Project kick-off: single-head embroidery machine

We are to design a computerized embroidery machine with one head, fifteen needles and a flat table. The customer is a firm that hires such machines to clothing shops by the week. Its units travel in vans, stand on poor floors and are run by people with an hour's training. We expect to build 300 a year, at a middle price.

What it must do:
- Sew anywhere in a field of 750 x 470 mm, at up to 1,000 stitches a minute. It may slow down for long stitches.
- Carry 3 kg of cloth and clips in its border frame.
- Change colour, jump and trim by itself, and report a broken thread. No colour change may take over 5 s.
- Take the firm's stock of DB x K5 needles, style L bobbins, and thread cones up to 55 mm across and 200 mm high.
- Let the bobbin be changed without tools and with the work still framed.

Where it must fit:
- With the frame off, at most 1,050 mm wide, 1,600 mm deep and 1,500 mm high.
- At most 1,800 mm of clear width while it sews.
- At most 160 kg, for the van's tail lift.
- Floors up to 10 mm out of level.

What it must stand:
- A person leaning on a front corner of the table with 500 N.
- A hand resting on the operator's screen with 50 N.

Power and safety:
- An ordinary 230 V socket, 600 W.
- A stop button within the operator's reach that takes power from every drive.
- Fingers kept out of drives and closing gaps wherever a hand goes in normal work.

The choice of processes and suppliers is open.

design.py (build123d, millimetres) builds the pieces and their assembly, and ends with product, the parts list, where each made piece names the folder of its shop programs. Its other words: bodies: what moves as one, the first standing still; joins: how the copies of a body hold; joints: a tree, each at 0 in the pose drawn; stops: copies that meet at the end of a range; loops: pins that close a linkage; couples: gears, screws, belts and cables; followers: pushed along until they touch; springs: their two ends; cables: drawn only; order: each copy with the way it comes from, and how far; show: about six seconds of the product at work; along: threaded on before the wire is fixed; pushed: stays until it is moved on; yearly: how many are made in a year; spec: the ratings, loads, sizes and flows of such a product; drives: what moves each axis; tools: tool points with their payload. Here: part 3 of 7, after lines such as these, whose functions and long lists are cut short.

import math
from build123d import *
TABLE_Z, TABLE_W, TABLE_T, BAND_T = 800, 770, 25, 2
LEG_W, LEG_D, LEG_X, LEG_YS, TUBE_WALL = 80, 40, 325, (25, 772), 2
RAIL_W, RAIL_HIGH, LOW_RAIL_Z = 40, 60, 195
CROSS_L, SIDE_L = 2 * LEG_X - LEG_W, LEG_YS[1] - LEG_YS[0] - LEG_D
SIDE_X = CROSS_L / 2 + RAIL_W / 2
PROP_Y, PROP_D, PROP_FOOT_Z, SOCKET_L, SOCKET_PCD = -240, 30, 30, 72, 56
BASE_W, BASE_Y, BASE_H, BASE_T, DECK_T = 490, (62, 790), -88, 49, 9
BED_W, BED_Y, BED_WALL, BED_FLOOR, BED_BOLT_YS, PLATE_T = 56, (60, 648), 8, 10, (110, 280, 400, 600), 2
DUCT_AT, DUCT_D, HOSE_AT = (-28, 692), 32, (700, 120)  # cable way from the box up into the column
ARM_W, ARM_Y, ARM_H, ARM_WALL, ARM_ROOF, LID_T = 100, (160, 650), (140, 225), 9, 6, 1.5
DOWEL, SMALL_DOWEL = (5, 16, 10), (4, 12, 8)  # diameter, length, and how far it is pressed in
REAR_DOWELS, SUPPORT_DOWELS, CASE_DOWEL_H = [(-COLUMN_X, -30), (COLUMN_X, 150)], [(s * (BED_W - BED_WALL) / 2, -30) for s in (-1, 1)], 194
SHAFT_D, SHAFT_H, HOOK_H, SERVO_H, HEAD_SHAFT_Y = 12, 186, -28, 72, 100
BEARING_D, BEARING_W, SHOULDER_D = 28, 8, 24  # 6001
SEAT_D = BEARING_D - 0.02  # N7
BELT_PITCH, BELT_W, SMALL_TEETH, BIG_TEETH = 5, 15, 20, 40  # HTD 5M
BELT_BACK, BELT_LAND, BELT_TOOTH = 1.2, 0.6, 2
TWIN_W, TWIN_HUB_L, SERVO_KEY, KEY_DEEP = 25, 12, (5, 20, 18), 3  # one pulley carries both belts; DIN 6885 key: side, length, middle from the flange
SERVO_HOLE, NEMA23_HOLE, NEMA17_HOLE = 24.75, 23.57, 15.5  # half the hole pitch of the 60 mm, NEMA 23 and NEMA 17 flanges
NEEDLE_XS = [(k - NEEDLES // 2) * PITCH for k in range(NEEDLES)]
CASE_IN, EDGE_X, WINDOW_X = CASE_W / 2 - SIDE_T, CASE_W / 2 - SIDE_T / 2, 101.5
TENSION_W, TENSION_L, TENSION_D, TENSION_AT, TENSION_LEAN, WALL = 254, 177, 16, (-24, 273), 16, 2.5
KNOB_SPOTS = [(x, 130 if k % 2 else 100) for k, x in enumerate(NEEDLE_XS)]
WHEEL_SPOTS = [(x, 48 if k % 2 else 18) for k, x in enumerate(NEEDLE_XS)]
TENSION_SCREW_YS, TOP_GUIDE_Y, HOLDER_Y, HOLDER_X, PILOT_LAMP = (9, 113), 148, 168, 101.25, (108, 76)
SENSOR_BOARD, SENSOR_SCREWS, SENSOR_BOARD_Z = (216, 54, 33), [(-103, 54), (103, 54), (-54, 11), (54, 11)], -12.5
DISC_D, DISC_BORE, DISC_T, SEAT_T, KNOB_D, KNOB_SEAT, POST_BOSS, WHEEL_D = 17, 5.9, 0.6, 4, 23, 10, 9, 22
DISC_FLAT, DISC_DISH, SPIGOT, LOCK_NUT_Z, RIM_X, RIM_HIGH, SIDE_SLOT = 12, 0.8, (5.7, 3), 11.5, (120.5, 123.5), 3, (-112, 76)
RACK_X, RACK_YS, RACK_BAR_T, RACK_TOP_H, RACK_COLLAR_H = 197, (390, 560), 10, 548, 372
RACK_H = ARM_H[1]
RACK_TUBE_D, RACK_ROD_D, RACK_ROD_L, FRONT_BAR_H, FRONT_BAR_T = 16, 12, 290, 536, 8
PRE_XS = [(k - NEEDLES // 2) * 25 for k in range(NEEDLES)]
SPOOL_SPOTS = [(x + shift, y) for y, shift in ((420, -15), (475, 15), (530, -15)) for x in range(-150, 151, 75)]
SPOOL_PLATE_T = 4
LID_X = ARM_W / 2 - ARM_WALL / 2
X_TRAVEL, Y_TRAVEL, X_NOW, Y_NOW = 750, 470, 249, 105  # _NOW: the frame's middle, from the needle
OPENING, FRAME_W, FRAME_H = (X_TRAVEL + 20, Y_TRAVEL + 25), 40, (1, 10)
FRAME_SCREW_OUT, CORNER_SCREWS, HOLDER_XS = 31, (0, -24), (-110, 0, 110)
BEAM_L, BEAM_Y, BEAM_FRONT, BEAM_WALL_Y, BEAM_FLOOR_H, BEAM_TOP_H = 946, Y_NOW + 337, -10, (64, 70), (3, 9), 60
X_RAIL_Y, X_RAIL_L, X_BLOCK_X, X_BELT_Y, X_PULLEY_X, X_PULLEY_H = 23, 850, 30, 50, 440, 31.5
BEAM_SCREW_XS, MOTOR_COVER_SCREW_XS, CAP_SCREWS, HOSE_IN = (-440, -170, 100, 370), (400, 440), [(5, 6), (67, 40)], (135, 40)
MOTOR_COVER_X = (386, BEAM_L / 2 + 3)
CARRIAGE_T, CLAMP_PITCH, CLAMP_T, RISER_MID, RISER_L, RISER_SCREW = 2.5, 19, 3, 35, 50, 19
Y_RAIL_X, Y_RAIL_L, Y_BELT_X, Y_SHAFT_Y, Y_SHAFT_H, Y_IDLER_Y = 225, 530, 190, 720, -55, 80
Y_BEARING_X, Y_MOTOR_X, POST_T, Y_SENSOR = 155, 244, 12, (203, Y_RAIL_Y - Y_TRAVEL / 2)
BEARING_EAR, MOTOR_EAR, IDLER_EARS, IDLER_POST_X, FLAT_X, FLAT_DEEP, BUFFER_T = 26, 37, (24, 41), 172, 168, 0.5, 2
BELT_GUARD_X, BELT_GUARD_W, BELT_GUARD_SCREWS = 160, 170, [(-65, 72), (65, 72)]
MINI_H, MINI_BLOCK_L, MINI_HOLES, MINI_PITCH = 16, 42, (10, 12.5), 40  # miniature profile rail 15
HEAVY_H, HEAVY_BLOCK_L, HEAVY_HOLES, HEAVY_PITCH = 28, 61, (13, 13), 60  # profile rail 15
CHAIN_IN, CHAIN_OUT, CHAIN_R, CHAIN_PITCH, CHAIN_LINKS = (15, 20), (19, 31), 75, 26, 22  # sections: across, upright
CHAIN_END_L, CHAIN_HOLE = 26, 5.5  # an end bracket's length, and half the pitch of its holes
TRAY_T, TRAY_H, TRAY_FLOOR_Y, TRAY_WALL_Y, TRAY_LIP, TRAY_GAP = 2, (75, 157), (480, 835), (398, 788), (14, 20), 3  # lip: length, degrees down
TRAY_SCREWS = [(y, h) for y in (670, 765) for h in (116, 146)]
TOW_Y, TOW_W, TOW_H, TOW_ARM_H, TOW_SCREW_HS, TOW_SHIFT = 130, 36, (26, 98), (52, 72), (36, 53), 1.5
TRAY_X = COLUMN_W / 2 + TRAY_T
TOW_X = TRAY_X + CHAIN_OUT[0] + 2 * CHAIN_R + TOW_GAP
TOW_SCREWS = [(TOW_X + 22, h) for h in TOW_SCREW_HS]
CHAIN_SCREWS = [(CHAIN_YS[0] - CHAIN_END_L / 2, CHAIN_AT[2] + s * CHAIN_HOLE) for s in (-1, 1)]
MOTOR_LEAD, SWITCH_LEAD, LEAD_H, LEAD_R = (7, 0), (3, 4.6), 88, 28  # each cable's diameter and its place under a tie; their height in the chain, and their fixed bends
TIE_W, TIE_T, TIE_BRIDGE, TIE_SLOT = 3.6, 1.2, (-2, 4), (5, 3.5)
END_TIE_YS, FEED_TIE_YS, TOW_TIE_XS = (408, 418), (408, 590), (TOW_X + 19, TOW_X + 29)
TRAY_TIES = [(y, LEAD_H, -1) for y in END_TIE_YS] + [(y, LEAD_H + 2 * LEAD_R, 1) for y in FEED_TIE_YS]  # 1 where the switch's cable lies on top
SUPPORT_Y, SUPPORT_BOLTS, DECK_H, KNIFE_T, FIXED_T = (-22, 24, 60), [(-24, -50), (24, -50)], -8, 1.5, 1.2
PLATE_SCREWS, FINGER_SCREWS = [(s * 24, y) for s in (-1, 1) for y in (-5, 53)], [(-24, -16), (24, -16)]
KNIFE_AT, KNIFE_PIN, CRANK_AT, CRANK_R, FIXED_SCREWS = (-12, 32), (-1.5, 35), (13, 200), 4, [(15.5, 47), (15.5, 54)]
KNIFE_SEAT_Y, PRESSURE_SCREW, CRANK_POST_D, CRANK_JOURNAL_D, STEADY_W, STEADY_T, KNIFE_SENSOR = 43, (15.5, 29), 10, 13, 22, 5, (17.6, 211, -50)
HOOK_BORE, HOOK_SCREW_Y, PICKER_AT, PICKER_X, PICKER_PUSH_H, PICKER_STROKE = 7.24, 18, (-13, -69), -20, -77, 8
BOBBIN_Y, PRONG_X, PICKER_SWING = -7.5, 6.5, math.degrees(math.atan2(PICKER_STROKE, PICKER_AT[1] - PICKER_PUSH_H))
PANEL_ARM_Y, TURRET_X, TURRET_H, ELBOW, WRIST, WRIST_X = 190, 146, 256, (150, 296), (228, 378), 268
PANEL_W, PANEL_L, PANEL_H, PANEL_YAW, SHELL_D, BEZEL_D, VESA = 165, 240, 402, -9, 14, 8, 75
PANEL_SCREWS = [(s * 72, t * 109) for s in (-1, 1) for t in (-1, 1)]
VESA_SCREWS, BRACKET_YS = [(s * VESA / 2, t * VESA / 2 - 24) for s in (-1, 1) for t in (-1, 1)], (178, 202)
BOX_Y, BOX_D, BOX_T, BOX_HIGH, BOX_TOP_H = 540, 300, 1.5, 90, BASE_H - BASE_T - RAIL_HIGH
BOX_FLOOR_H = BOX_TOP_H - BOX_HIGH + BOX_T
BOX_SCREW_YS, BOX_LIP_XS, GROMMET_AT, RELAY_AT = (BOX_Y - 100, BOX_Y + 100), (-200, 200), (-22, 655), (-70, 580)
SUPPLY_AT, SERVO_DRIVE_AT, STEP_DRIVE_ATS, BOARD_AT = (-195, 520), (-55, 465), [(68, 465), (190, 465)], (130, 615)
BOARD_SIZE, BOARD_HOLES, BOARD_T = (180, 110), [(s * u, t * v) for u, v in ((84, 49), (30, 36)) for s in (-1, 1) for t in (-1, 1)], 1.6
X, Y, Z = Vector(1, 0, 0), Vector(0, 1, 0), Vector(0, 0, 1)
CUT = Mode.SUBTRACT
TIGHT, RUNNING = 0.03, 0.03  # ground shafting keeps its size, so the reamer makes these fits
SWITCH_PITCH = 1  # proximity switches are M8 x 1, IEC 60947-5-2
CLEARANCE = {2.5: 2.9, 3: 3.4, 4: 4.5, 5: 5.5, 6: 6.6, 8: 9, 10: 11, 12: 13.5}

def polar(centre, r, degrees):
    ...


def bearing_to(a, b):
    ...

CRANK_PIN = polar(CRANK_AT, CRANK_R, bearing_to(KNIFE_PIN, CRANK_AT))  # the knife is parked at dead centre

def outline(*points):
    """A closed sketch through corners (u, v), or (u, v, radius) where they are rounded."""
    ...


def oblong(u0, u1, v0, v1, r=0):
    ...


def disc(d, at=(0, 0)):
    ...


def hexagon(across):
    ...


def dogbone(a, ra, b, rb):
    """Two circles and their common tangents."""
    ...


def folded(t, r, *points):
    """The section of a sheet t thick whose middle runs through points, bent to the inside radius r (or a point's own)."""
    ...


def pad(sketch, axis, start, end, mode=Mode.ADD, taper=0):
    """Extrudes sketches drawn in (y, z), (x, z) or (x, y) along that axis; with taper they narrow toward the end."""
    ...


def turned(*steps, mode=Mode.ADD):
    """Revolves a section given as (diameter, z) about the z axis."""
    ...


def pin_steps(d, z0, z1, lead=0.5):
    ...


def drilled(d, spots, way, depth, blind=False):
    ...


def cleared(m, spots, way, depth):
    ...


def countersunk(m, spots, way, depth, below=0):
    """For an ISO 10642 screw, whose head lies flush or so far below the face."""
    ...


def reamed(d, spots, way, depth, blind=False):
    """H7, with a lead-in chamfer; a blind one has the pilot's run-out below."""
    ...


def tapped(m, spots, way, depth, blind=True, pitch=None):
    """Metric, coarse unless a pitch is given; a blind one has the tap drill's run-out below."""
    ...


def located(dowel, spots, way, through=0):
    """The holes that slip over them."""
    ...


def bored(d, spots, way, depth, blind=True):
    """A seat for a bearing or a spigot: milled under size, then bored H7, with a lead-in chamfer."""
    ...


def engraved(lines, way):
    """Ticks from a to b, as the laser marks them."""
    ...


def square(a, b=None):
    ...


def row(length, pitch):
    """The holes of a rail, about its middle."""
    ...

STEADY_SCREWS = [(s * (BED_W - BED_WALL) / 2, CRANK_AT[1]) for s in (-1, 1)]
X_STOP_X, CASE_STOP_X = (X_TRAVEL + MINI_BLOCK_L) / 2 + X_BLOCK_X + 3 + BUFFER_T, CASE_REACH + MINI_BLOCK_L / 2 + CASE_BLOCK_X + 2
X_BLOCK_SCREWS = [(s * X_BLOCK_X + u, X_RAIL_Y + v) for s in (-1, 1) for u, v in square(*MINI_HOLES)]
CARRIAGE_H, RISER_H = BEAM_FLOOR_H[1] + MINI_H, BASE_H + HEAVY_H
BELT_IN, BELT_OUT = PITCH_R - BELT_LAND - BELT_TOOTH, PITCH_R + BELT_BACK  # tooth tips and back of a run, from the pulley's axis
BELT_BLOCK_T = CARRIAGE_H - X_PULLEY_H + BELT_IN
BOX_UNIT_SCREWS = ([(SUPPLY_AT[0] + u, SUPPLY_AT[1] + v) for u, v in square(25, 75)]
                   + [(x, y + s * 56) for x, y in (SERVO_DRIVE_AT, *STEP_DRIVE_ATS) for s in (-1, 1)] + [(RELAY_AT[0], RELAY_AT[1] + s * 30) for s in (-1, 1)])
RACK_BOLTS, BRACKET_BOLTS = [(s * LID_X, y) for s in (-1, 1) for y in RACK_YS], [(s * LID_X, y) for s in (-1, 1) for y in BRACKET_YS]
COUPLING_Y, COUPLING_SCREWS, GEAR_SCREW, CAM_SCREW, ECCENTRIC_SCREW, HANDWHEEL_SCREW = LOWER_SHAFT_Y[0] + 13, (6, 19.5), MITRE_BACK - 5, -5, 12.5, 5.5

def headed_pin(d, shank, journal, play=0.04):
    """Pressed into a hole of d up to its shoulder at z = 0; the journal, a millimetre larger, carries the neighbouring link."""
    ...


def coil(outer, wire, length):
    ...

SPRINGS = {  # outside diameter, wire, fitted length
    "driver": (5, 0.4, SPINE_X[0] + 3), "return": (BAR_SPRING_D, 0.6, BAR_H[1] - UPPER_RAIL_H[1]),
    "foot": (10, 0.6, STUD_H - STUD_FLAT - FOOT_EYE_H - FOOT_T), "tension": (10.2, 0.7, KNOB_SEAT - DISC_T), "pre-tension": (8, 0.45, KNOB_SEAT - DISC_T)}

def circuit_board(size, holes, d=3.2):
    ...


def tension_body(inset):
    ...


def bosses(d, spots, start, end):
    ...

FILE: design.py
def make_tension_base():
    fixings = [(s * EDGE_X, y) for s in (-1, 1) for y in TENSION_SCREW_YS]
    pilots = [(s * x, y) for s in (-1, 1) for x, y in ((EDGE_X, TOP_GUIDE_Y), (HOLDER_X, HOLDER_Y))]
    with BuildPart() as p:
        add(tension_body(0))
        add(tension_body(WALL), mode=CUT)
        bosses(8.4, KNOB_SPOTS, -WALL, -POST_BOSS)
        bosses(8, WHEEL_SPOTS, -WALL, -6)
        bosses(7.4, fixings, -WALL, -TENSION_D)
        bosses(6.2, pilots, -WALL, -10)
        bosses(6.2, SENSOR_SCREWS, -WALL, SENSOR_BOARD_Z)
        pad([disc(WHEEL_D + 4, at) - disc(WHEEL_D + 1, at) for at in WHEEL_SPOTS], "z", 0, 2)  # rims round the wheels
        pad([oblong(*sorted(s * x for x in RIM_X), 6, TENSION_L - 6, 1.2) for s in (-1, 1)], "z", 0, RIM_HIGH, taper=3)  # raised side rims
        pad(oblong(SIDE_SLOT[0] - 1.5, SIDE_SLOT[0] + 1.5, SIDE_SLOT[1] - 8, SIDE_SLOT[1] + 8, 1), "z", -WALL, 0, CUT, 0.55)
        bosses(3.2, [(x, y + 20) for x, y in WHEEL_SPOTS], 0, 6)  # pins that lead the thread onto the wheels
        pad([disc(3.6, at) for at in fixings], "z", -TENSION_D, 0, CUT, 0.55)
        pad([disc(2.4, at) for at in SENSOR_SCREWS], "z", SENSOR_BOARD_Z, -WALL, CUT, 0.55)
        pad([disc(4.55, at) for at in WHEEL_SPOTS], "z", -6, 0, CUT, 0.55)  # the wheels' bearings
        pad([disc(2.45, at) for at in pilots], "z", -10, 0, CUT, 0.55)
        pad(disc(5.2, PILOT_LAMP), "z", -WALL, 0, CUT, 0.55)
        tapped(4, [(x, y, 0) for x, y in KNOB_SPOTS], -Z, POST_BOSS, False)
    return p.part


def make_tube_holder():
    with BuildPart() as p:
        pad(oblong(-107, 107, 0, 10), "y", HOLDER_Y - 8, HOLDER_Y + 8)
        pad([disc(8, (x, 5)) for x in NEEDLE_XS], "y", HOLDER_Y + 8, HOLDER_Y + 24)
        drilled(4, [(x, HOLDER_Y + 24, 5) for x in NEEDLE_XS], -Y, 32)
        drilled(3.2, [(s * HOLDER_X, HOLDER_Y, 10) for s in (-1, 1)], -Z, 10)
    return p.part


def make_tension_seat():
    """Locks the post; the thread runs between its face and the disc, round a polished spigot that covers the post's thread"""
    d, top = SPIGOT[0], SEAT_T + SPIGOT[1]
    with BuildPart() as p:
        turned((0, 0), (DISC_D, 0), (DISC_D, SEAT_T - DISC_DISH), (DISC_FLAT, SEAT_T), (d, SEAT_T), (d, top), (0, top))
        tapped(4, [(0, 0, top)], -Z, top, False)
    return p.part


def make_tension_disc():
    """Dished: with the seat it makes a vee that draws the thread in."""
    face = [(DISC_BORE, 0), (DISC_FLAT, 0), (DISC_D, DISC_DISH)]
    with BuildPart() as p:
        turned(*face, *[(d, z + DISC_T) for d, z in face[::-1]])
    return p.part


def make_tension_spring():
    return coil(*SPRINGS["tension"])


def make_pre_tension_spring():
    return coil(*SPRINGS["pre-tension"])


KNOB_Z, SLEEVE_END = (5, 23), 3.6


def knob_room():
    with BuildPart() as p:
        turned((0, KNOB_Z[0]), (KNOB_D - 4.4, KNOB_Z[0]), (KNOB_D - 6, KNOB_Z[1] - 4.5), (10, KNOB_Z[1] - 4.5), (10, LOCK_NUT_Z), (0, LOCK_NUT_Z))
    return p.part


def make_tension_knob():
    """z = 0 is the seat's face, over which the thread runs. The lock nut in its top keeps the setting."""
    low, high = KNOB_Z
    with BuildPart() as p:
        turned((0, low), (KNOB_D, low), (KNOB_D - 1.6, high - 3), (KNOB_D - 4, high - 2), (12.5, high - 2), (11.5, high), (0, high))
        add([Solid.make_cone(0.9, 1.3, high - low, Plane((*polar((0, 0), KNOB_D / 2 + 0.3, 30 * k), low + 2))) for k in range(12)], mode=CUT)  # flutes
        add(knob_room(), mode=CUT)
        bosses(11.5, [(0, 0)], high - 4.5, KNOB_SEAT)
        bosses(8.5, [(0, 0)], KNOB_SEAT, SLEEVE_END)  # guides the spring and keeps it from going solid
        pad(disc(SPIGOT[0] + 0.4), "z", SLEEVE_END, KNOB_SEAT - 1, CUT, 0.6)
        pad(disc(4.4), "z", KNOB_SEAT - 1, LOCK_NUT_Z, CUT, 0.6)
        pad(hexagon(7), "z", LOCK_NUT_Z, high, CUT, -0.6)
    return p.part


def make_thread_wheel():
    """The thread turns it; a magnet on its spindle tells the sensor board that the thread still runs."""
    with BuildPart() as p:
        turned((0, -9.5), (3.94, -9.5), (4.12, 0.2), (7, 0.2), (7.1, 2.2), (11.8, 2.4), (12, 4.2), (WHEEL_D, 4.2), (WHEEL_D, 6.2), (8.2, 6.2), (7.6, 4.2), (3, 3), (2, 0.5), (0, 0.5))
    return p.part


def make_sensor_board():
    return circuit_board(SENSOR_BOARD[:2], [(x, y - SENSOR_BOARD[2]) for x, y in SENSOR_SCREWS])


# ---------------------------------------------------------------- thread rack
def make_rack_bar():
    with BuildPart() as p:
        pad(oblong(-15, 15, 0, RACK_BAR_T), "x", -RACK_X - 14, RACK_X + 14)
        cleared(5, [(s * LID_X, 0, RACK_BAR_T) for s in (-1, 1)], -Z, RACK_BAR_T)
        reamed(RACK_TUBE_D, [(s * RACK_X, 0, RACK_BAR_T) for s in (-1, 1)], -Z, RACK_BAR_T)
        for s in (-1, 1):
            tapped(4, [(s * (RACK_X + 14), 0, RACK_BAR_T / 2)], X * -s, 8, False)
    return p.part


def make_spool_plate():
    with BuildPart() as p:
        pad(oblong(-RACK_X + 11, RACK_X - 11, RACK_YS[0] - 15, RACK_YS[1] + 15, 8), "z", 0, SPOOL_PLATE_T)
        pad([disc(CLEARANCE[5], at) for at in RACK_BOLTS], "z", 0, SPOOL_PLATE_T, CUT)
        reamed(6 - TIGHT, [(x, y, SPOOL_PLATE_T) for x, y in SPOOL_SPOTS], -Z, SPOOL_PLATE_T)
    return p.part


def make_rack_tube():
    with BuildPart() as p:
        turned((RACK_TUBE_D - 3, 0), (RACK_TUBE_D, 0), (RACK_TUBE_D, RACK_COLLAR_H - RACK_H), (RACK_TUBE_D - 3, RACK_COLLAR_H - RACK_H))
    return p.part


def make_rack_collar():
    """Sits on the tube's end at z = 0; its screw sets the rod's height."""
    bore = RACK_TUBE_D + 0.15
    with BuildPart() as p:
        turned((bore, -11.5), (bore + 1, -12), (23, -12), (24, -11.5), (24, 7), (17, 11), (RACK_ROD_D + 0.1, 11), (RACK_ROD_D + 0.1, 0), (bore, 0))
        tapped(4, [(0, 12, 3.5)], -Y, 8, False)
    return p.part


def make_rack_rod():
    with BuildPart() as p:
        pad(disc(RACK_ROD_D), "z", -RACK_ROD_L, 0)
        tapped(4, [(0, 0, 0)], -Z, 6)
        tapped(4, [(0, -RACK_ROD_D / 2, FRONT_BAR_H - RACK_TOP_H)], Y, RACK_ROD_D, False)
    return p.part


def make_rack_top():
    (front, rear), w, t = RACK_YS, RACK_X + 11, 2
    bars = [y for _, y in SPOOL_SPOTS[::5]]
    with BuildPart() as p:
        pad(folded(t, t, (front - 8, t / 2), (rear + 14, t / 2), (rear + 14, -16)), "x", -w, w)
        pad([oblong(22 - w, w - 22, a + 9, b - 9, 5) for a, b in zip(bars, bars[1:])], "z", 0, t, CUT)
        pad([disc(CLEARANCE[4], (s * RACK_X, y)) for s in (-1, 1) for y in RACK_YS], "z", 0, t, CUT)
        reamed(4, [(x, y, t) for x, y in SPOOL_SPOTS + [(x, front + 8) for x in PRE_XS]], -Z, t)  # smooth eyes for the threads
    return p.part


def make_front_bar():
    """Carries the pre-tensioners, and the thread tubes beside them."""
    with BuildPart() as p:
        pad(oblong(-FRONT_BAR_T, 0, -11, 11), "x", -RACK_X - 11, RACK_X + 11)
        cleared(4, [(s * RACK_X, -FRONT_BAR_T, 0) for s in (-1, 1)], Y, FRONT_BAR_T)
        tapped(4, [(x, -FRONT_BAR_T, 2) for x in PRE_XS], Y, FRONT_BAR_T, False)
        drilled(4, [(x - 9, -FRONT_BAR_T / 2, -11) for x in PRE_XS], Z, 22)
    return p.part


def thumb_room():
    with BuildPart() as p:
        pad(disc(4.4), "z", 0, LOCK_NUT_Z - KNOB_SEAT, taper=0.6)
    return p.part


def make_pre_tension_nut():
    """A thumb piece round a lock nut."""
    top = 12
    with BuildPart() as p:
        turned((0, 0), (13, 0), (12.7, 3), (11.8, 3.4), (11.4, top), (0, top))
        add(thumb_room(), mode=CUT)
        pad(hexagon(7), "z", LOCK_NUT_Z - KNOB_SEAT, top, CUT, -0.6)
    return p.part


# ---------------------------------------------------------------- Y drive
def standing_block(half, top, ears, bore=CLEARANCE[5]):
    """An upright plate about its axis at (y, z) = (0, 0), with ears for screws into the base."""
    low = BASE_H - Y_SHAFT_H
    front = [(min(ears) - 7, low), (min(ears) - 7, low + 10), (-half, low + 10, 3.5)] if min(ears) < 0 else [(-half, low)]
    pad(outline(*front, (-half, top, 4), (half, top, 4), (half, low + 10, 3.5), (max(ears) + 7, low + 10), (max(ears) + 7, low)), "x", -POST_T / 2, POST_T / 2)
    drilled(bore, [(0, y, low + 10) for y in ears], -Z, 10)


def make_bearing_block():
    with BuildPart() as p:
        standing_block(18, 19, (-BEARING_EAR, BEARING_EAR))
        pad(disc(SHOULDER_D), "x", -POST_T / 2, POST_T / 2, CUT)
        bored(SEAT_D, [(POST_T / 2, 0, 0)], -X, BEARING_W)
    return p.part


def make_motor_block():
    with BuildPart() as p:
        standing_block(29, 29, (-MOTOR_EAR, MOTOR_EAR))
        bored(38.1, [(POST_T / 2, 0, 0)], -X, POST_T, False)  # NEMA 23 spigot
        tapped(4, [(POST_T / 2, u, v) for u, v in square(NEMA23_HOLE)], -X, POST_T, False)
    return p.part


def make_idler_post():
    with BuildPart() as p:
        standing_block(12, 12, IDLER_EARS, 8)  # it shifts 1.5 either way to tension the belt
        tapped(8, [(POST_T / 2, 0, 0)], -X, POST_T, False)
    return p.part


def make_coupling():
    with BuildPart() as p:
        turned(*pin_steps(25, 0, 24))
        reamed(8, [(0, 0, 24)], -Z, 24)
        bored(SHAFT_D, [(0, 0, 0)], Z, 13.5)
        tapped(4, [(12.5, 0, z) for z in COUPLING_SCREWS], -X, 10, False)
    return p.part


def make_riser():
    """Rides on a Y block, takes the belt's block on its shelf and reaches up through the table to the beam; x = 0 is the rail."""
    shelf, belt, foot = Y_SHAFT_H + BELT_IN - BELT_BLOCK_T, Y_BELT_X - Y_RAIL_X, RISER_H + 8
    with BuildPart() as p:
        pad(outline((belt - 15, RISER_H), (18, RISER_H), (18, foot), (5, foot), (5, BEAM_FLOOR_H[0]), (-5, BEAM_FLOOR_H[0]), (-5, foot), (belt + 15, foot), (belt + 15, shelf), (belt - 15, shelf)), "y", -RISER_L / 2, RISER_L / 2)
        cleared(4, [(u, v, foot) for u, v in square(*HEAVY_HOLES)], -Z, 8)
        tapped(3, [(belt + s * CLAMP_PITCH / 2, 0, shelf) for s in (-1, 1)], -Z, 8)
        tapped(5, [(0, s * RISER_SCREW, BEAM_FLOOR_H[0]) for s in (-1, 1)], -Z, 12)
    return p.part


def make_belt_clamp():
    with BuildPart() as p:
        pad(oblong(-14.5, 14.5, -15, 15, 2), "z", 0, CLAMP_T)
        pad([disc(CLEARANCE[3], (s * CLAMP_PITCH / 2, 0)) for s in (-1, 1)], "z", 0, CLAMP_T, CUT)
    return p.part


def make_belt_guard():
    """Keeps a hand that reaches for the bobbin from a Y belt and its idler."""
    t, half, front = 1.5, BELT_GUARD_W / 2, BASE_Y[0] - 6
    with BuildPart() as p:
        pad(folded(t, t, (BASE_Y[0] + 18, BASE_H + t / 2), (front, BASE_H + t / 2), (front, -TABLE_T - 2)), "x", -half, half)
        pad(oblong(-25, 25, BASE_Y[0] + 2, BASE_Y[0] + 25, 2), "z", BASE_H, BASE_H + t, CUT)  # round the idler's post
        pad([disc(CLEARANCE[4], at) for at in BELT_GUARD_SCREWS], "z", BASE_H, BASE_H + t, CUT)
    return p.part


# ---------------------------------------------------------------- beam and frame
def make_beam():
    (low, floor), (wall, back) = BEAM_FLOOR_H, BEAM_WALL_Y
    with BuildPart() as p:
        pad(outline((BEAM_FRONT, low), (back, low), (back, BEAM_TOP_H), (wall, BEAM_TOP_H), (wall, floor), (BEAM_FRONT, floor)), "x", -BEAM_L / 2, BEAM_L / 2)
        drilled(38.5, [(X_PULLEY_X, back, X_PULLEY_H)], -Y, back - wall)  # NEMA 23 spigot
        for v in (-NEMA23_HOLE, NEMA23_HOLE):  # the lower two run on into the floor
            tapped(4, [(X_PULLEY_X + s * NEMA23_HOLE, back, X_PULLEY_H + v) for s in (-1, 1)], -Y, back - wall + 1.5 * (v < 0), v < 0)
        drilled(11, [(-X_PULLEY_X, back, X_PULLEY_H)], -Y, back - wall)  # the idler shifts 1.5 either way to tension the belt
        tapped(8, [(-X_TRAVEL / 2, back, CARRIAGE_H)], -Y, back - wall, False, SWITCH_PITCH)
        tapped(4, [(x, back, h) for x, h in TOW_SCREWS], -Y, back - wall, False)  # for the tow bracket
        tapped(3, [(x, X_RAIL_Y, low) for x in row(X_RAIL_L, MINI_PITCH)], Z, floor - low, False)
        reamed(6 - TIGHT, [(s * X_STOP_X, X_RAIL_Y, floor) for s in (-1, 1)], -Z, floor - low)
        countersunk(5, [(u, RISER_MID + v, floor) for u, v in square(Y_RAIL_X, RISER_SCREW)], -Z, floor - low)
        tapped(3, [(x, (wall + back) / 2, BEAM_TOP_H) for x in BEAM_SCREW_XS + MOTOR_COVER_SCREW_XS], -Z, 6)
        for s in (-1, 1):
            tapped(3, [(s * BEAM_L / 2, y, h) for y, h in CAP_SCREWS], X * -s, 6)
    return p.part


COVER_T, COVER_LIP_H = 1.2, 21
RULE_X, RULE_STEP, RULE_MARK, TICKS = 350, 10, 50, (3.5, 7)  # the rule that shows where the carriage stands; short and long ticks


def make_beam_cover():
    top, front, y = BEAM_TOP_H + COVER_T / 2, BEAM_FRONT + COVER_T / 2, sum(BEAM_WALL_Y) / 2
    with BuildPart() as p:
        pad(folded(COVER_T, 16, (BEAM_WALL_Y[1] + 1, top), (front, top), (front, COVER_LIP_H)), "x", -BEAM_L / 2, BEAM_L / 2)
        pad([disc(CLEARANCE[3], (x, y)) for x in BEAM_SCREW_XS + MOTOR_COVER_SCREW_XS], "z", BEAM_TOP_H, BEAM_TOP_H + COVER_T, CUT)
        pad(oblong(TOW_X - 2, TOW_X + TOW_W + 2, BEAM_WALL_Y[1] - 1, BEAM_WALL_Y[1] + 5, 1), "z", BEAM_TOP_H, BEAM_TOP_H + COVER_T, CUT)  # round the tow bracket
        engraved([[(x, BEAM_FRONT, COVER_LIP_H + 1 + up) for up in (0, TICKS[x % RULE_MARK == 0])] for x in range(-RULE_X, RULE_X + 1, RULE_STEP)], Y)
    return p.part


def make_beam_cap():
    with BuildPart() as p:
        pad(outline((BEAM_FRONT, 2, 2), (BEAM_WALL_Y[1] + 1, 2, 2), (BEAM_WALL_Y[1] + 1, BEAM_TOP_H + COVER_T), (BEAM_FRONT, BEAM_TOP_H + COVER_T, 17)), "x", -1, 1)
        pad([disc(CLEARANCE[3], at) for at in CAP_SCREWS], "x", -1, 1, CUT)
    return p.part


def make_motor_cover():
    t, top, (x0, x1), (y0, y1) = 1, BEAM_TOP_H + COVER_T + 0.5, MOTOR_COVER_X, (BEAM_WALL_Y[1] + 2, 156)
    with BuildPart() as p:
        pad(folded(t, t, (x0, 4), (x0, top), (x1, top), (x1, 4)), "y", y0, y1 - 2)
        pad(folded(t, t, (60, top), (y1, top), (y1, 4)), "x", x0 + 2, x1 - 2)
        pad([disc(CLEARANCE[3], (x, sum(BEAM_WALL_Y) / 2)) for x in MOTOR_COVER_SCREW_XS], "z", top - t, top + t, CUT)
        pad(disc(15, HOSE_IN), "x", x0 - t, x0 + t, CUT)  # for the hose
    return p.part


def tie_slots(along, h, side):
    """A cable tie goes round the bridge between these two."""
    length, wide = TIE_SLOT
    return [oblong(along - length / 2, along + length / 2, *sorted((h + side * edge, h + side * (edge + s * wide))), 1) for s, edge in zip((-1, 1), TIE_BRIDGE)]


def make_chain_tray():
    """The drag chain rolls along its wall and lies on its floor; a lip leads the links back on"""
    t, (floor, top), (front, rear), (nose, tail) = TRAY_T, TRAY_H, TRAY_FLOOR_Y, TRAY_WALL_Y
    x, h, inner, edge, fold = TRAY_X - t / 2, floor - t / 2, TRAY_X + 6, TOW_X - TRAY_GAP, front + 8
    tip = polar((front, h), TRAY_LIP[0], 180 + TRAY_LIP[1])
    with BuildPart() as p:
        pad(folded(t, t, (x, top), (x, h), (edge, h)), "y", fold, tail)
        pad(outline((nose, floor + 3, 3), (fold, floor + 3), (fold, top), (nose, top, 5)), "x", TRAY_X - t, TRAY_X)
        pad(folded(t, t, tip, (front, h), (tail, h)), "x", inner, edge)
        pad(outline((inner, tail), (edge, tail), (edge, rear, 40), (inner, rear, 40)), "z", floor - t, floor)
        corners = p.edges().filter_by(lambda e: abs(e.length - t) < 0.01)
        fillet([corners.sort_by_distance(at)[0] for at in ((inner, *tip), (edge, *tip), (x, tail, top))], 5)
        pad([disc(28, HOSE_AT)] + [disc(CLEARANCE[5], at) for at in TRAY_SCREWS] + [disc(CLEARANCE[4], at) for at in CHAIN_SCREWS], "x", TRAY_X - t, TRAY_X, CUT)
        pad([slot for at in TRAY_TIES for slot in tie_slots(*at)], "x", TRAY_X - t, TRAY_X, CUT)
    return p.part

def make_tow_bracket():
    """Stands on the beam's back. Its arm reaches round the tray's edge to the chain's moving end, and its slots set that end clear of the floor"""
    t, back, (low, top), (under, over) = TRAY_T, BEAM_WALL_Y[1], TOW_H, TOW_ARM_H
    mouth, high = TOW_Y - CHAIN_END_L, TRAY_H[0] + CHAIN_OUT[1]
    with BuildPart() as p:
        pad(folded(t, t, (TOW_X + TOW_W, back + t / 2), (TOW_X + t / 2, back + t / 2), (TOW_X + t / 2, mouth)), "z", under, over)
        pad(oblong(TOW_X + 9, TOW_X + TOW_W, low, top, 3), "y", back, back + t)
        pad(outline((mouth - 10, under), (TOW_Y, under, 10), (TOW_Y, high, 3), (mouth, high, 3), (mouth, over, 5), (mouth - 10, over)), "x", TOW_X, TOW_X + t)
        pad([disc(CLEARANCE[4], (TOW_Y - CHAIN_END_L / 2, h)) for _, h in CHAIN_SCREWS], "x", TOW_X, TOW_X + t, CUT)
        pad([dogbone((x, h - TOW_SHIFT), CLEARANCE[4] / 2, (x, h + TOW_SHIFT), CLEARANCE[4] / 2) for x, h in TOW_SCREWS], "y", back, back + t, CUT)
        pad([slot for x in TOW_TIE_XS for slot in tie_slots(x, LEAD_H, -1)], "y", back, back + t, CUT)
    return p.part


HOLDER_Y_ON_BEAM = Y_NOW + OPENING[1] / 2 + FRAME_SCREW_OUT - BEAM_Y


def make_carriage():
    """Comes out under the beam's cover and holds the frame"""
    t, top, low = CARRIAGE_T, CARRIAGE_H + CARRIAGE_T / 2, FRAME_H[1] + CARRIAGE_T / 2
    side = [(10, 63.5), (10, 42), (46, 42, 3), (46, -20), (HOLDER_XS[2] + 12, HOLDER_Y_ON_BEAM + 12, 6), (HOLDER_XS[2] + 12, HOLDER_Y_ON_BEAM - 9, 4)]
    with BuildPart() as p:
        pad(folded(t, t, (70, top), (-2.5, top), (-2.5, low), (-80, low)), "x", -140, 140)
        pad(outline(*side, *[(-c[0], *c[1:]) for c in side[::-1]]), "z", 0, 40, Mode.INTERSECT)
        pad([disc(CLEARANCE[3], at) for at in X_BLOCK_SCREWS + [(0, X_BELT_Y + s * CLAMP_PITCH / 2) for s in (-1, 1)]] + [disc(CLEARANCE[4], (x, HOLDER_Y_ON_BEAM)) for x in HOLDER_XS], "z", 0, 40, CUT)
    return p.part


def make_belt_block():
    """Takes three teeth of an HTD 5M belt; z = 0 is their tips"""
    with BuildPart() as p:
        pad(oblong(-8, 8, -12.5, 12.5), "z", -BELT_TOOTH, BELT_BLOCK_T)
        pad([oblong(k * BELT_PITCH - 1.6, k * BELT_PITCH + 1.6, -13, 13) for k in (-1, 0, 1)], "z", -BELT_TOOTH, 0, CUT)
        cleared(3, [(0, s * CLAMP_PITCH / 2, BELT_BLOCK_T) for s in (-1, 1)], -Z, BELT_BLOCK_T + BELT_TOOTH)
    return p.part


def make_belt_nut_plate():
    with BuildPart() as p:
        pad(oblong(-8, 8, -13, 13, 2), "z", -CLAMP_T, 0)
        tapped(3, [(0, s * CLAMP_PITCH / 2, 0) for s in (-1, 1)], -Z, CLAMP_T, False)
    return p.part


RIDGE_W, NECK_H, BARB = 16, 6, 0.6
CLOTH_T, CLOTH_ROOM, CLIP_T, CLIP_ARCH, CLIP_LIP, GLIDE_W = 0.3, 1, 1.1, 3, 5, 12


def frame_rail(opening, screws):
    """A mitred length of the frame's section: y = 0 is the inner edge, with the ridge for the clips."""
    (low, top), half = FRAME_H, opening / 2
    section = outline((BARB, low), (FRAME_W, low), (FRAME_W, top), (RIDGE_W + 4, top), (RIDGE_W + 4, 3), (RIDGE_W - BARB, 3), (RIDGE_W - BARB, NECK_H), (RIDGE_W, NECK_H + BARB),
                      (RIDGE_W, top - 1), (RIDGE_W - 1, top), (1, top), (0, top - 1), (0, NECK_H + BARB), (BARB, NECK_H))
    with BuildPart() as p:
        pad(section - oblong(3, RIDGE_W - 3, low + 2, top - 2), "x", -half - FRAME_W, half + FRAME_W)
        pad(outline((1 - half, -1), (half - 1, -1), (half + FRAME_W + 1, FRAME_W + 1), (-half - FRAME_W - 1, FRAME_W + 1)), "z", 0, top + 1, Mode.INTERSECT)
        tapped(4, [(x, FRAME_SCREW_OUT, top) for x in (*screws, *[s * (half + u) for s in (-1, 1) for u in CORNER_SCREWS])], -Z, top - low, False)
    return p.part


def make_long_rail():
    return frame_rail(OPENING[0], HOLDER_XS)


def make_short_rail():
    return frame_rail(OPENING[1], ())


def make_corner_plate():
    end, inner = CORNER_SCREWS[1] - 8, FRAME_SCREW_OUT - 9
    with BuildPart() as p:
        pad(outline((end, inner, 2), (inner, inner, 2), (inner, end, 2), (FRAME_W, end, 2), (FRAME_W, FRAME_W, 2), (end, FRAME_W, 2)), "z", 0, 2)
        pad([disc(CLEARANCE[4], at) for u in CORNER_SCREWS for at in ((u, FRAME_SCREW_OUT), (FRAME_SCREW_OUT, u))], "z", 0, 2, CUT)
    return p.part


def cloth_clip(length):
    """Snaps over the ridge with the cloth under it, rolled on from one end. Its arch makes the legs long and soft; a finger under the lip peels it off."""
    t, wall, arch, tip = CLIP_T, -CLOTH_ROOM, FRAME_H[1] + CLIP_ARCH, BARB - 0.1
    leg = [(wall, arch, 1), (wall, NECK_H + BARB - wall), (tip, NECK_H + BARB - tip, 0.3), (tip, NECK_H - 0.6, 0.3), (wall, 3.4), (wall - t, 3.4, 0.4)]
    outer = RIDGE_W - wall + t
    lip = [(outer + CLIP_LIP, arch + t, 0.4), (outer + CLIP_LIP, arch, 0.4), (outer, arch, 0.4)]
    with BuildPart() as p:
        pad(outline(*leg, (wall - t, arch + t, 1 + t), *lip, *[(RIDGE_W - c[0], *c[1:]) for c in leg[::-1]]), "x", -length / 2, length / 2)
    return p.part


CLIP_LS = [side / 2 - 6 for side in OPENING]


def make_long_clip():
    return cloth_clip(CLIP_LS[0])


def make_short_clip():
    return cloth_clip(CLIP_LS[1])


# ---------------------------------------------------------------- hook base and trimmer
def make_plate_support():
    (nose, front, back), w = SUPPORT_Y, BED_W / 2
    with BuildPart() as p:
        pad(oblong(-w, w, BASE_H + 2, -PLATE_T), "y", front, back)
        pad([oblong(-w, 8 - w, -12, -PLATE_T), oblong(w - 8, w, -12, -PLATE_T)], "y", nose + 2, front)  # prongs under the needle plate
        pad(oblong(-w, PICKER_X - 0.15, PICKER_AT[1] - 5, PICKER_AT[1] + 5), "y", PICKER_AT[0] - 6, front)
        pad(oblong(8 - w, w - 8, front, back), "z", DECK_H + KNIFE_T, 0, CUT)  # the fixed knife's seat, level with the moving knife's top
        pad(outline((8 - w, front), (w - 8, front), (w - 8, KNIFE_SEAT_Y, 2.1), (11, KNIFE_SEAT_Y), (11, back), (8 - w, back)), "z", DECK_H, 0, CUT)  # the moving knife's deck
        pad(disc(SHOULDER_D, (0, HOOK_H)), "y", front, back, CUT)
        bored(SEAT_D, [(0, back, HOOK_H)], -Y, BEARING_W)
        cleared(4, [(x, back, h) for x, h in SUPPORT_BOLTS], -Y, back - front)
        tapped(8, [(PICKER_X + 8, front, PICKER_PUSH_H)], Y, 10)
        tapped(3, [(x, y, -PLATE_T) for x, y in PLATE_SCREWS[1::2]] + [(x, y, DECK_H + KNIFE_T) for x, y in FIXED_SCREWS], -Z, 6)
        tapped(3, [(x, y, -PLATE_T) for x, y in PLATE_SCREWS[::2] + FINGER_SCREWS], -Z, 10, False)
        tapped(3, [(*KNIFE_AT, DECK_H), (*PRESSURE_SCREW, DECK_H)], -Z, 6.5)
        located(SMALL_DOWEL, [(x, back, h) for x, h in SUPPORT_DOWELS], -Y)
        reamed(4, [(-w, *PICKER_AT)], X, w + PICKER_X - 0.15)
    return p.part


def make_needle_plate():
    with BuildPart() as p:
        pad(outline((-BED_W / 2, SUPPORT_Y[0], 6), (BED_W / 2, SUPPORT_Y[0], 6), (BED_W / 2, SUPPORT_Y[2]), (-BED_W / 2, SUPPORT_Y[2])), "z", -PLATE_T, 0)
        drilled(2.2, [(0, 0, 0)], -Z, PLATE_T)
        countersunk(3, [(x, y, 0) for x, y in PLATE_SCREWS], -Z, PLATE_T)
    return p.part


def make_hook_finger():
    """Its nose keeps the hook's basket from turning."""
    with BuildPart() as p:
        pad(outline((-BED_W / 2, -21, 2), (BED_W / 2, -21, 2), (BED_W / 2, -11, 2), (1.4, -11), (1.4, -5), (-1.4, -5), (-1.4, -11), (-BED_W / 2, -11, 2)), "z", -14, -12)
        pad([disc(CLEARANCE[3], at) for at in FINGER_SCREWS], "z", -14, -12, CUT)
    return p.part


def bevel(edge, low, high, angle):
    """Grinds a blade's top away toward the edge (a, b); the metal lies on the left of a to b."""
    a, b = edge
    wedge = outline((0, low), ((high - low) / math.tan(math.radians(angle)), high), (0, high))
    extrude(Location((*a, 0), (0, 0, bearing_to(a, b))) * Plane.YZ.location * wedge, amount=math.dist(a, b), dir=Vector(*b, 0) - Vector(*a, 0), mode=CUT)


BARB_RAMP = ([polar((0, 0), r, -31) for r in (39, 28.5)], KNIFE_T - 0.4, KNIFE_T, 12)  # lifts the fixed knife as the barb comes under it


def make_moving_knife():
    """About its pivot. It swings out 43 degrees, and the threads slip over its nose and barb; on the way back the throat draws them under the fixed knife."""
    pin = (KNIFE_PIN[0] - KNIFE_AT[0], KNIFE_PIN[1] - KNIFE_AT[1])
    head = [(*polar((0, 0), r, angle), corner) for r, angle, corner in ((24, -47, 0), (31, -56, 0.5), (37, -42, 4), (37, -31, 0.2), (34, -37, 0.3), (30, -31, 0.5), (24, -35, 0))]
    with BuildPart() as p:
        pad([dogbone((0, 0), 6, polar((0, 0), 26, -42), 4), dogbone((0, 0), 5.5, pin, 4), outline(*head)], "z", 0, KNIFE_T)
        bevel(*BARB_RAMP)
        reamed(5, [(0, 0, KNIFE_T)], -Z, KNIFE_T)
        reamed(3, [(*pin, KNIFE_T)], -Z, KNIFE_T)
    return p.part


KNIFE_EDGE = ((11.5, 12.5), (19.5, 6.5))
KNIFE_BEVEL = ([polar(a, -5, bearing_to(a, b)) for a, b in (KNIFE_EDGE, KNIFE_EDGE[::-1])], 0, FIXED_T, 25)


def make_fixed_knife():
    """A spring blade, clamped at its heel. The pressure screw bends it down onto the moving knife: a tenth of a turn past touching gives 10 N."""
    (a, b), heel = KNIFE_EDGE, SUPPORT_Y[2] - 1
    with BuildPart() as p:
        pad(outline(a, b, (b[0], heel, 2), (a[0], heel, 2)), "z", 0, FIXED_T)
        bevel(*KNIFE_BEVEL)
        pad([disc(CLEARANCE[3], at) for at in (*FIXED_SCREWS, PRESSURE_SCREW)], "z", 0, FIXED_T, CUT)
    return p.part


def make_shoulder_pin():
    """The picker's pivot."""
    return headed_pin(4, 6, KNIFE_T + 0.15)


def make_knife_pivot():
    """A flanged bush, screwed to the deck; its flange keeps the knife down."""
    under = KNIFE_T + RUNNING
    with BuildPart() as p:
        turned(*pin_steps(4.96, 0, under, 0.15)[:3], (4.96, under), (9, under), (9, 2 * KNIFE_T), (0, 2 * KNIFE_T))
        drilled(3.1, [(0, 0, 0)], Z, 2 * KNIFE_T)
    return p.part


def make_crank_pin():
    return headed_pin(3, 4, KNIFE_T + 0.2)


def make_knife_pin():
    return headed_pin(3, KNIFE_T - 0.1, KNIFE_T + 0.2)


def make_knife_rod():
    length = math.dist(KNIFE_PIN, CRANK_PIN)
    with BuildPart() as p:
        pad(dogbone((0, 0), 3.8, (length, 0), 3.8), "z", 0, KNIFE_T)
        reamed(4, [(x, 0, KNIFE_T) for x in (0, length)], -Z, KNIFE_T)
    return p.part


CRANK_H = (BASE_H + BED_FLOOR + 1, DECK_H + KNIFE_T)


def make_knife_crank():
    """Its head runs in the steady. The cross pin stands before the knife switch when the knife is parked."""
    length, d = CRANK_H[1] - CRANK_H[0], CRANK_JOURNAL_D - 0.05
    neck = length - KNIFE_T - STEADY_T
    with BuildPart() as p:
        turned(*pin_steps(CRANK_POST_D, 0, neck, 0.3)[:3], (CRANK_POST_D, neck), (d, neck), *pin_steps(d, 0, length, 0.3)[3:])
        reamed(5, [(0, 0, 0)], Z, 14, True)
        reamed(3, [(CRANK_R, 0, length)], -Z, 4.2, True)
        reamed(5 - TIGHT, [(CRANK_POST_D / 2, 0, KNIFE_SENSOR[2] - CRANK_H[0])], -X, CRANK_POST_D)
        tapped(3, [(0, CRANK_POST_D / 2, 7)], -Y, 3.6, False)
    return p.part


def make_crank_steady():
    """Bridges the bed and takes the cut's force just under the crank pin."""
    with BuildPart() as p:
        pad(oblong(-BED_W / 2, BED_W / 2, CRANK_AT[1] - STEADY_W / 2, CRANK_AT[1] + STEADY_W / 2, 2), "z", 0, STEADY_T)
        reamed(CRANK_JOURNAL_D, [(*CRANK_AT, STEADY_T)], -Z, STEADY_T)
        cleared(3, [(x, y, STEADY_T) for x, y in STEADY_SCREWS], -Z, STEADY_T)
    return p.part


def make_picker():
    """Drawn about its pivot, swung in: its two prongs hold the bobbin, and the upper thread's loop, for the cut. At rest they stand 29 before the bobbin case."""
    t, top, tip = KNIFE_T, HOOK_H - PICKER_AT[1], BOBBIN_Y - PICKER_AT[0]
    fork = outline((-4.5, 0), (-4.5, -14, 1), (-1.6, -14), (-1.6, -6.2), (1.6, -6.2), (1.6, -14), (4.5, -14, 1), (4.5, 0))
    with BuildPart() as p:
        pad([disc(12), outline((-6, 0), (6, 0), (0, top - 8), (0, top - 4), (-6, top - 4)), fork.rotate(Axis.Z, -PICKER_SWING)], "x", PICKER_X, PICKER_X + t)
        pad(folded(t, t, (PICKER_X + t / 2, top - 6), (PICKER_X + t / 2, top), (PRONG_X + 1.5, top)), "y", -6, 0)
        pad([outline((x - 1.5, 0), (x + 1.5, 0), (x + 0.8, tip, 0.5), (x - 0.8, tip, 0.5)) for x in (-PRONG_X, PRONG_X)], "z", top - t / 2, top + t / 2)
        reamed(5, [(PICKER_X, 0, 0)], X, t)
    return p.part


# ---------------------------------------------------------------- panel; its back is z = 0, the screen looks along +z
def make_panel_bracket():
    t, (y0, y1) = 5, (PANEL_ARM_Y - 22, PANEL_ARM_Y + 22)
    with BuildPart() as p:
        pad(folded(t, t, (-ARM_W / 2 - 5, RACK_H + t / 2), (76, RACK_H + t / 2), (110, TURRET_H - t / 2), (TURRET_X + 24, TURRET_H - t / 2)), "y", y0, y1)
        pad([disc(CLEARANCE[5], at) for at in BRACKET_BOLTS] + [disc(CLEARANCE[8], (TURRET_X, PANEL_ARM_Y))], "z", RACK_H, TURRET_H, CUT)
    return p.part


def panel_body(inset, seam, face):
    with BuildPart() as p:
        pad(oblong(inset - PANEL_W / 2, PANEL_W / 2 - inset, inset - PANEL_L / 2, PANEL_L / 2 - inset, 9 - inset), "z", seam, face + math.copysign(inset, seam - face), taper=2)
    return p.part


PANEL_PORTS = [(-20, -98), (10, -98)]


def make_panel_shell():
    vents = [(-62 + 9 * i, 78 + 9 * k) for i in range(4) for k in range(3)]
    with BuildPart() as p:
        add(panel_body(0, SHELL_D, 0))
        add(panel_body(WALL, SHELL_D, 0), mode=CUT)
        bosses(7.2, PANEL_SCREWS, WALL, SHELL_D)
        bosses(7.6, VESA_SCREWS, WALL, 11)  # VESA 75
        pad([disc(3.2, at) for at in PANEL_SCREWS] + [disc(3.3, at) for at in VESA_SCREWS] + [disc(3.5, at) for at in vents] + [disc(9, at) for at in PANEL_PORTS], "z", 0, SHELL_D, CUT)
        pad(oblong(32, 46, -101, -94), "z", 0, WALL, CUT)  # USB A
    return p.part


def make_panel_bezel():
    top = SHELL_D + BEZEL_D
    with BuildPart() as p:
        add(panel_body(0, SHELL_D, top))
        add(panel_body(WALL, SHELL_D, top), mode=CUT)
        bosses(6.4, PANEL_SCREWS, top - WALL, SHELL_D)
        pad([disc(2.3, at) for at in PANEL_SCREWS], "z", SHELL_D, top - WALL + 0.5, CUT)
        pad(oblong(-61, 61, -97, 97, 2), "z", top, top - WALL, CUT, 2)
    return p.part


# ---------------------------------------------------------------- control box
BOX_X, INLET_AT, FAN_AT, EARTH_AT = CROSS_L / 2 - 2, (BOX_Y + 115, BOX_FLOOR_H + 42), (BOX_Y, BOX_FLOOR_H + 43), (-215, BOX_Y + 134)
EARTH_STUDS = [(EARTH_AT[0], EARTH_AT[1] - 17 * k) for k in range(3)]  # one wire to each: the cover's strap, the inlet, the power supply


def make_box_tray():
    t, floor, top = BOX_T, BOX_FLOOR_H - BOX_T / 2, BOX_TOP_H - BOX_T / 2
    (y0, y1), lip = (BOX_Y - BOX_D / 2, BOX_Y + BOX_D / 2), BOX_FLOOR_H + 22
    with BuildPart() as p:
        pad(folded(t, t, (-SIDE_X - 15, top), (-BOX_X, top), (-BOX_X, floor), (BOX_X, floor), (BOX_X, top), (SIDE_X + 15, top)), "y", y0 + 3, y1 - 3)
        pad(folded(t, t, (y0, lip), (y0, floor), (y1, floor), (y1, lip)), "x", 3 - BOX_X, BOX_X - 3)
        pad([disc(CLEARANCE[5], (s * SIDE_X, y)) for s in (-1, 1) for y in BOX_SCREW_YS], "z", top - t, top + t, CUT)
        pad([disc(CLEARANCE[4], at) for at in BOX_UNIT_SCREWS[:4]] + [disc(4.2, (BOARD_AT[0] + u, BOARD_AT[1] + v)) for u, v in BOARD_HOLES] + [disc(CLEARANCE[4], at) for at in EARTH_STUDS], "z", floor - t, floor + t, CUT)
        slots = [oblong(y - 2, y + 2, BOX_FLOOR_H + 15, BOX_FLOOR_H + 70, 2) for y in range(BOX_Y - 120, BOX_Y + 61, 12)]
        pad(slots + [oblong(INLET_AT[0] - 23.75, INLET_AT[0] + 23.75, INLET_AT[1] - 13.75, INLET_AT[1] + 13.75, 1)], "x", -BOX_X - t, t - BOX_X, CUT)  # IEC 60320 C14 with switch and fuse
        grille = [oblong(FAN_AT[0] + u - 2, FAN_AT[0] + u + 2, FAN_AT[1] - v, FAN_AT[1] + v, 2) for u in range(-21, 22, 7) for v in [round(math.sqrt(27**2 - u * u))]]
        pad(grille + [disc(CLEARANCE[4], (FAN_AT[0] + u, FAN_AT[1] + v)) for u, v in square(25)], "x", BOX_X - t, BOX_X + t, CUT)
        pad([disc(CLEARANCE[3], at) for at in BOX_UNIT_SCREWS[4:]], "z", floor - t, floor + t, CUT)
        for y, way in ((y0 - t / 2, Y), (y1 + t / 2, -Y)):
            drilled(2.4, [(x, y, BOX_FLOOR_H + 14) for x in BOX_LIP_XS], way, t)
    return p.part


def make_box_cover():
    t, top, reach = 1, BOX_TOP_H - 0.5, BOX_D / 2 + BOX_T / 2 + 0.5
    with BuildPart() as p:
        pad(folded(t, t, (BOX_Y - reach, BOX_FLOOR_H + 4), (BOX_Y - reach, top), (BOX_Y + reach, top), (BOX_Y + reach, BOX_FLOOR_H + 4)), "x", 1.2 - BOX_X, BOX_X - 1.2)
        pad([disc(CLEARANCE[3], (x, BOX_FLOOR_H + 14)) for x in BOX_LIP_XS], "y", BOX_Y - reach - t, BOX_Y + reach + t, CUT)
        pad([disc(46, GROMMET_AT), disc(CLEARANCE[4], EARTH_AT)], "z", top - t, top + t, CUT)
    return p.part


def make_main_board():
    return circuit_board(BOARD_SIZE, BOARD_HOLES)


# ---------------------------------------------------------------- bought parts, to their catalogue sizes
def make_screw(standard, d, length):
    """The origin is the face that bears on the work; the shank points to -z."""
    tip = [(0, -length), (0.76 * d, -length), (d, 0.12 * d - length)]
    cap, button, pan = {3: 5.5, 4: 7, 5: 8.5, 6: 10, 8: 13}.get(d), 1.9 * d, {2.5: 5, 3: 5.6, 4: 8, 2.9: 5.5, 4.2: 8, 4.8: 9.1}.get(d)
    with BuildPart() as p:
        if standard == "ISO4762":
            turned(*tip, (d, 0), (cap, 0), (cap, 0.9 * d), (cap - 0.2 * d, d), (0, d))
            pad(hexagon({3: 2.5, 4: 3, 5: 4, 6: 5, 8: 6}[d]), "z", 0.45 * d, d, CUT)
        elif standard == "ISO7380":
            turned(*tip, (d, 0), (button, 0), (button, 0.08 * d), (1.5 * d, 0.36 * d), (0.8 * d, 0.55 * d), (0, 0.55 * d))
            pad(hexagon({3: 2, 4: 2.5, 5: 3}[d]), "z", 0.15 * d, d, CUT)
        elif standard == "ISO10642":
            turned(*tip, (d, -0.62 * d), (2.24 * d, 0), (0, 0))
            pad(hexagon({3: 2, 4: 2.5, 5: 3}[d]), "z", -0.4 * d, 0, CUT)
        elif standard == "ISO4026":
            turned(*tip, (d, 0), (0, 0))
            pad(hexagon(d / 2), "z", -0.4 * d, 0, CUT)
        else:  # pan heads with a cross recess
            point = [(0, -length), (0.2 * d, -length), (d, 0.8 * d - length)] if standard == "TAPPING" else tip
            turned(*point, (d, 0), (pan, 0), (pan, 0.38 * d), (0.6 * pan, 0.8 * d), (0, 0.8 * d))
            pad([oblong(-0.45 * d, 0.45 * d, -0.1 * d, 0.1 * d), oblong(-0.1 * d, 0.1 * d, -0.45 * d, 0.45 * d)], "z", 0.3 * d, d, CUT)
    return p.part


def make_nut(d, across, high):
    with BuildPart() as p:
        pad(hexagon(across) - disc(d), "z", 0, high)
    return p.part


def make_lock_nut():
    with BuildPart() as p:
        pad(hexagon(7), "z", 0, 3.2)
        pad(disc(6.6), "z", 3.2, 5, taper=15)
        pad(disc(4), "z", 0, 5, CUT)
    return p.part


def make_strip(length, width, t):
    with BuildPart() as p:
        pad(oblong(-length / 2, length / 2, 0, width), "z", 0, t)
    return p.part


def make_tube_plug():
    w, h = RAIL_W / 2, RAIL_HIGH / 2
    with BuildPart() as p:
        pad(oblong(-w, w, -h, h, 2 * TUBE_WALL), "z", 0, 4, taper=20)
        pad(oblong(TUBE_WALL - w, w - TUBE_WALL, TUBE_WALL - h, h - TUBE_WALL, TUBE_WALL) - oblong(4 - w, w - 4, 4 - h, h - 4), "z", -12, 0)
    return p.part


def make_dowel(d, length):
    with BuildPart() as p:
        turned(*pin_steps(d, 0, length, d / 10))
    return p.part


def make_ring(bore, outside, length):
    with BuildPart() as p:
        turned((bore, 0), (outside, 0), (outside, length), (bore, length))
    return p.part


def make_o_ring(bore, cord):
    with BuildPart() as p:
        Torus((bore + cord) / 2, cord / 2)
    return p.part


def make_levelling_foot(base, stud, height):
    with BuildPart() as p:
        turned((0, 0), (base, 0), (base, 5), (0.7 * base, 14, 8), (26, 19), (22, 24), (stud, 24), (stud, height), (0, height))
    return p.part


def make_tube_insert():
    with BuildPart() as p:
        turned((10, -4), (PROP_D, -4), (PROP_D, 0), (PROP_D - 3, 0), (PROP_D - 3, 22), (10, 22))
    return p.part


def make_motor_case(side, length, hole, spigot, shaft, through):
    """The flange's face is z = 0 and the body lies below; through: clearance holes and cut-back corners, else tapped holes."""
    s, c = side / 2, side / 10
    with BuildPart() as p:
        pad(outline(*[q for x, y in ((1, 1), (-1, 1), (-1, -1), (1, -1)) for q in [(x * s, y * (s - c / 2)), (x * (s - c / 2), y * s)][::x * y]]), "z", -length, 0)
        pad(disc(spigot), "z", 0, 1.6)
        if through:
            pad([oblong(u - 4.8, u + 4.8, v - 4.8, v + 4.8, 4.7).moved(Location((u / 400, v / 400))) + oblong(*sorted((u, 2 * u)), *sorted((v - 4.8 * v / hole, 2 * v))) + oblong(*sorted((u - 4.8 * u / hole, 2 * u)), *sorted((v, 2 * v)))
                 for u, v in square(hole)], "z", -length, -5, CUT)
        pad([disc(through or 3, at) for at in square(hole)], "z", -5, 0, CUT)
        pad(disc(shaft + 0.1), "z", -length, 2, CUT)
        pad(disc(side / 2), "z", 8 - length, -8, CUT)
    return p.part


def make_motor_rotor(side, length, shaft, out, rear=0):
    with BuildPart() as p:
        turned((0, -length - rear), (shaft, -length - rear), (shaft, 8.1 - length), (side / 2 - 0.4, 8.1 - length), (side / 2 - 0.4, -8.1), (shaft, -8.1), (shaft, out), (0, out))
    return p.part


def make_servo_key():
    side, length, middle = SERVO_KEY
    with BuildPart() as p:
        pad(oblong(-side / 2, side / 2, middle - length / 2, middle + length / 2, side / 2), "y", 7 - KEY_DEEP, 7 - KEY_DEEP + side)
    return p.part


def make_servo_rotor():
    with BuildPart() as p:
        add(make_motor_rotor(60, 120, 14, 30))
        add(make_servo_key(), mode=CUT)
    return p.part
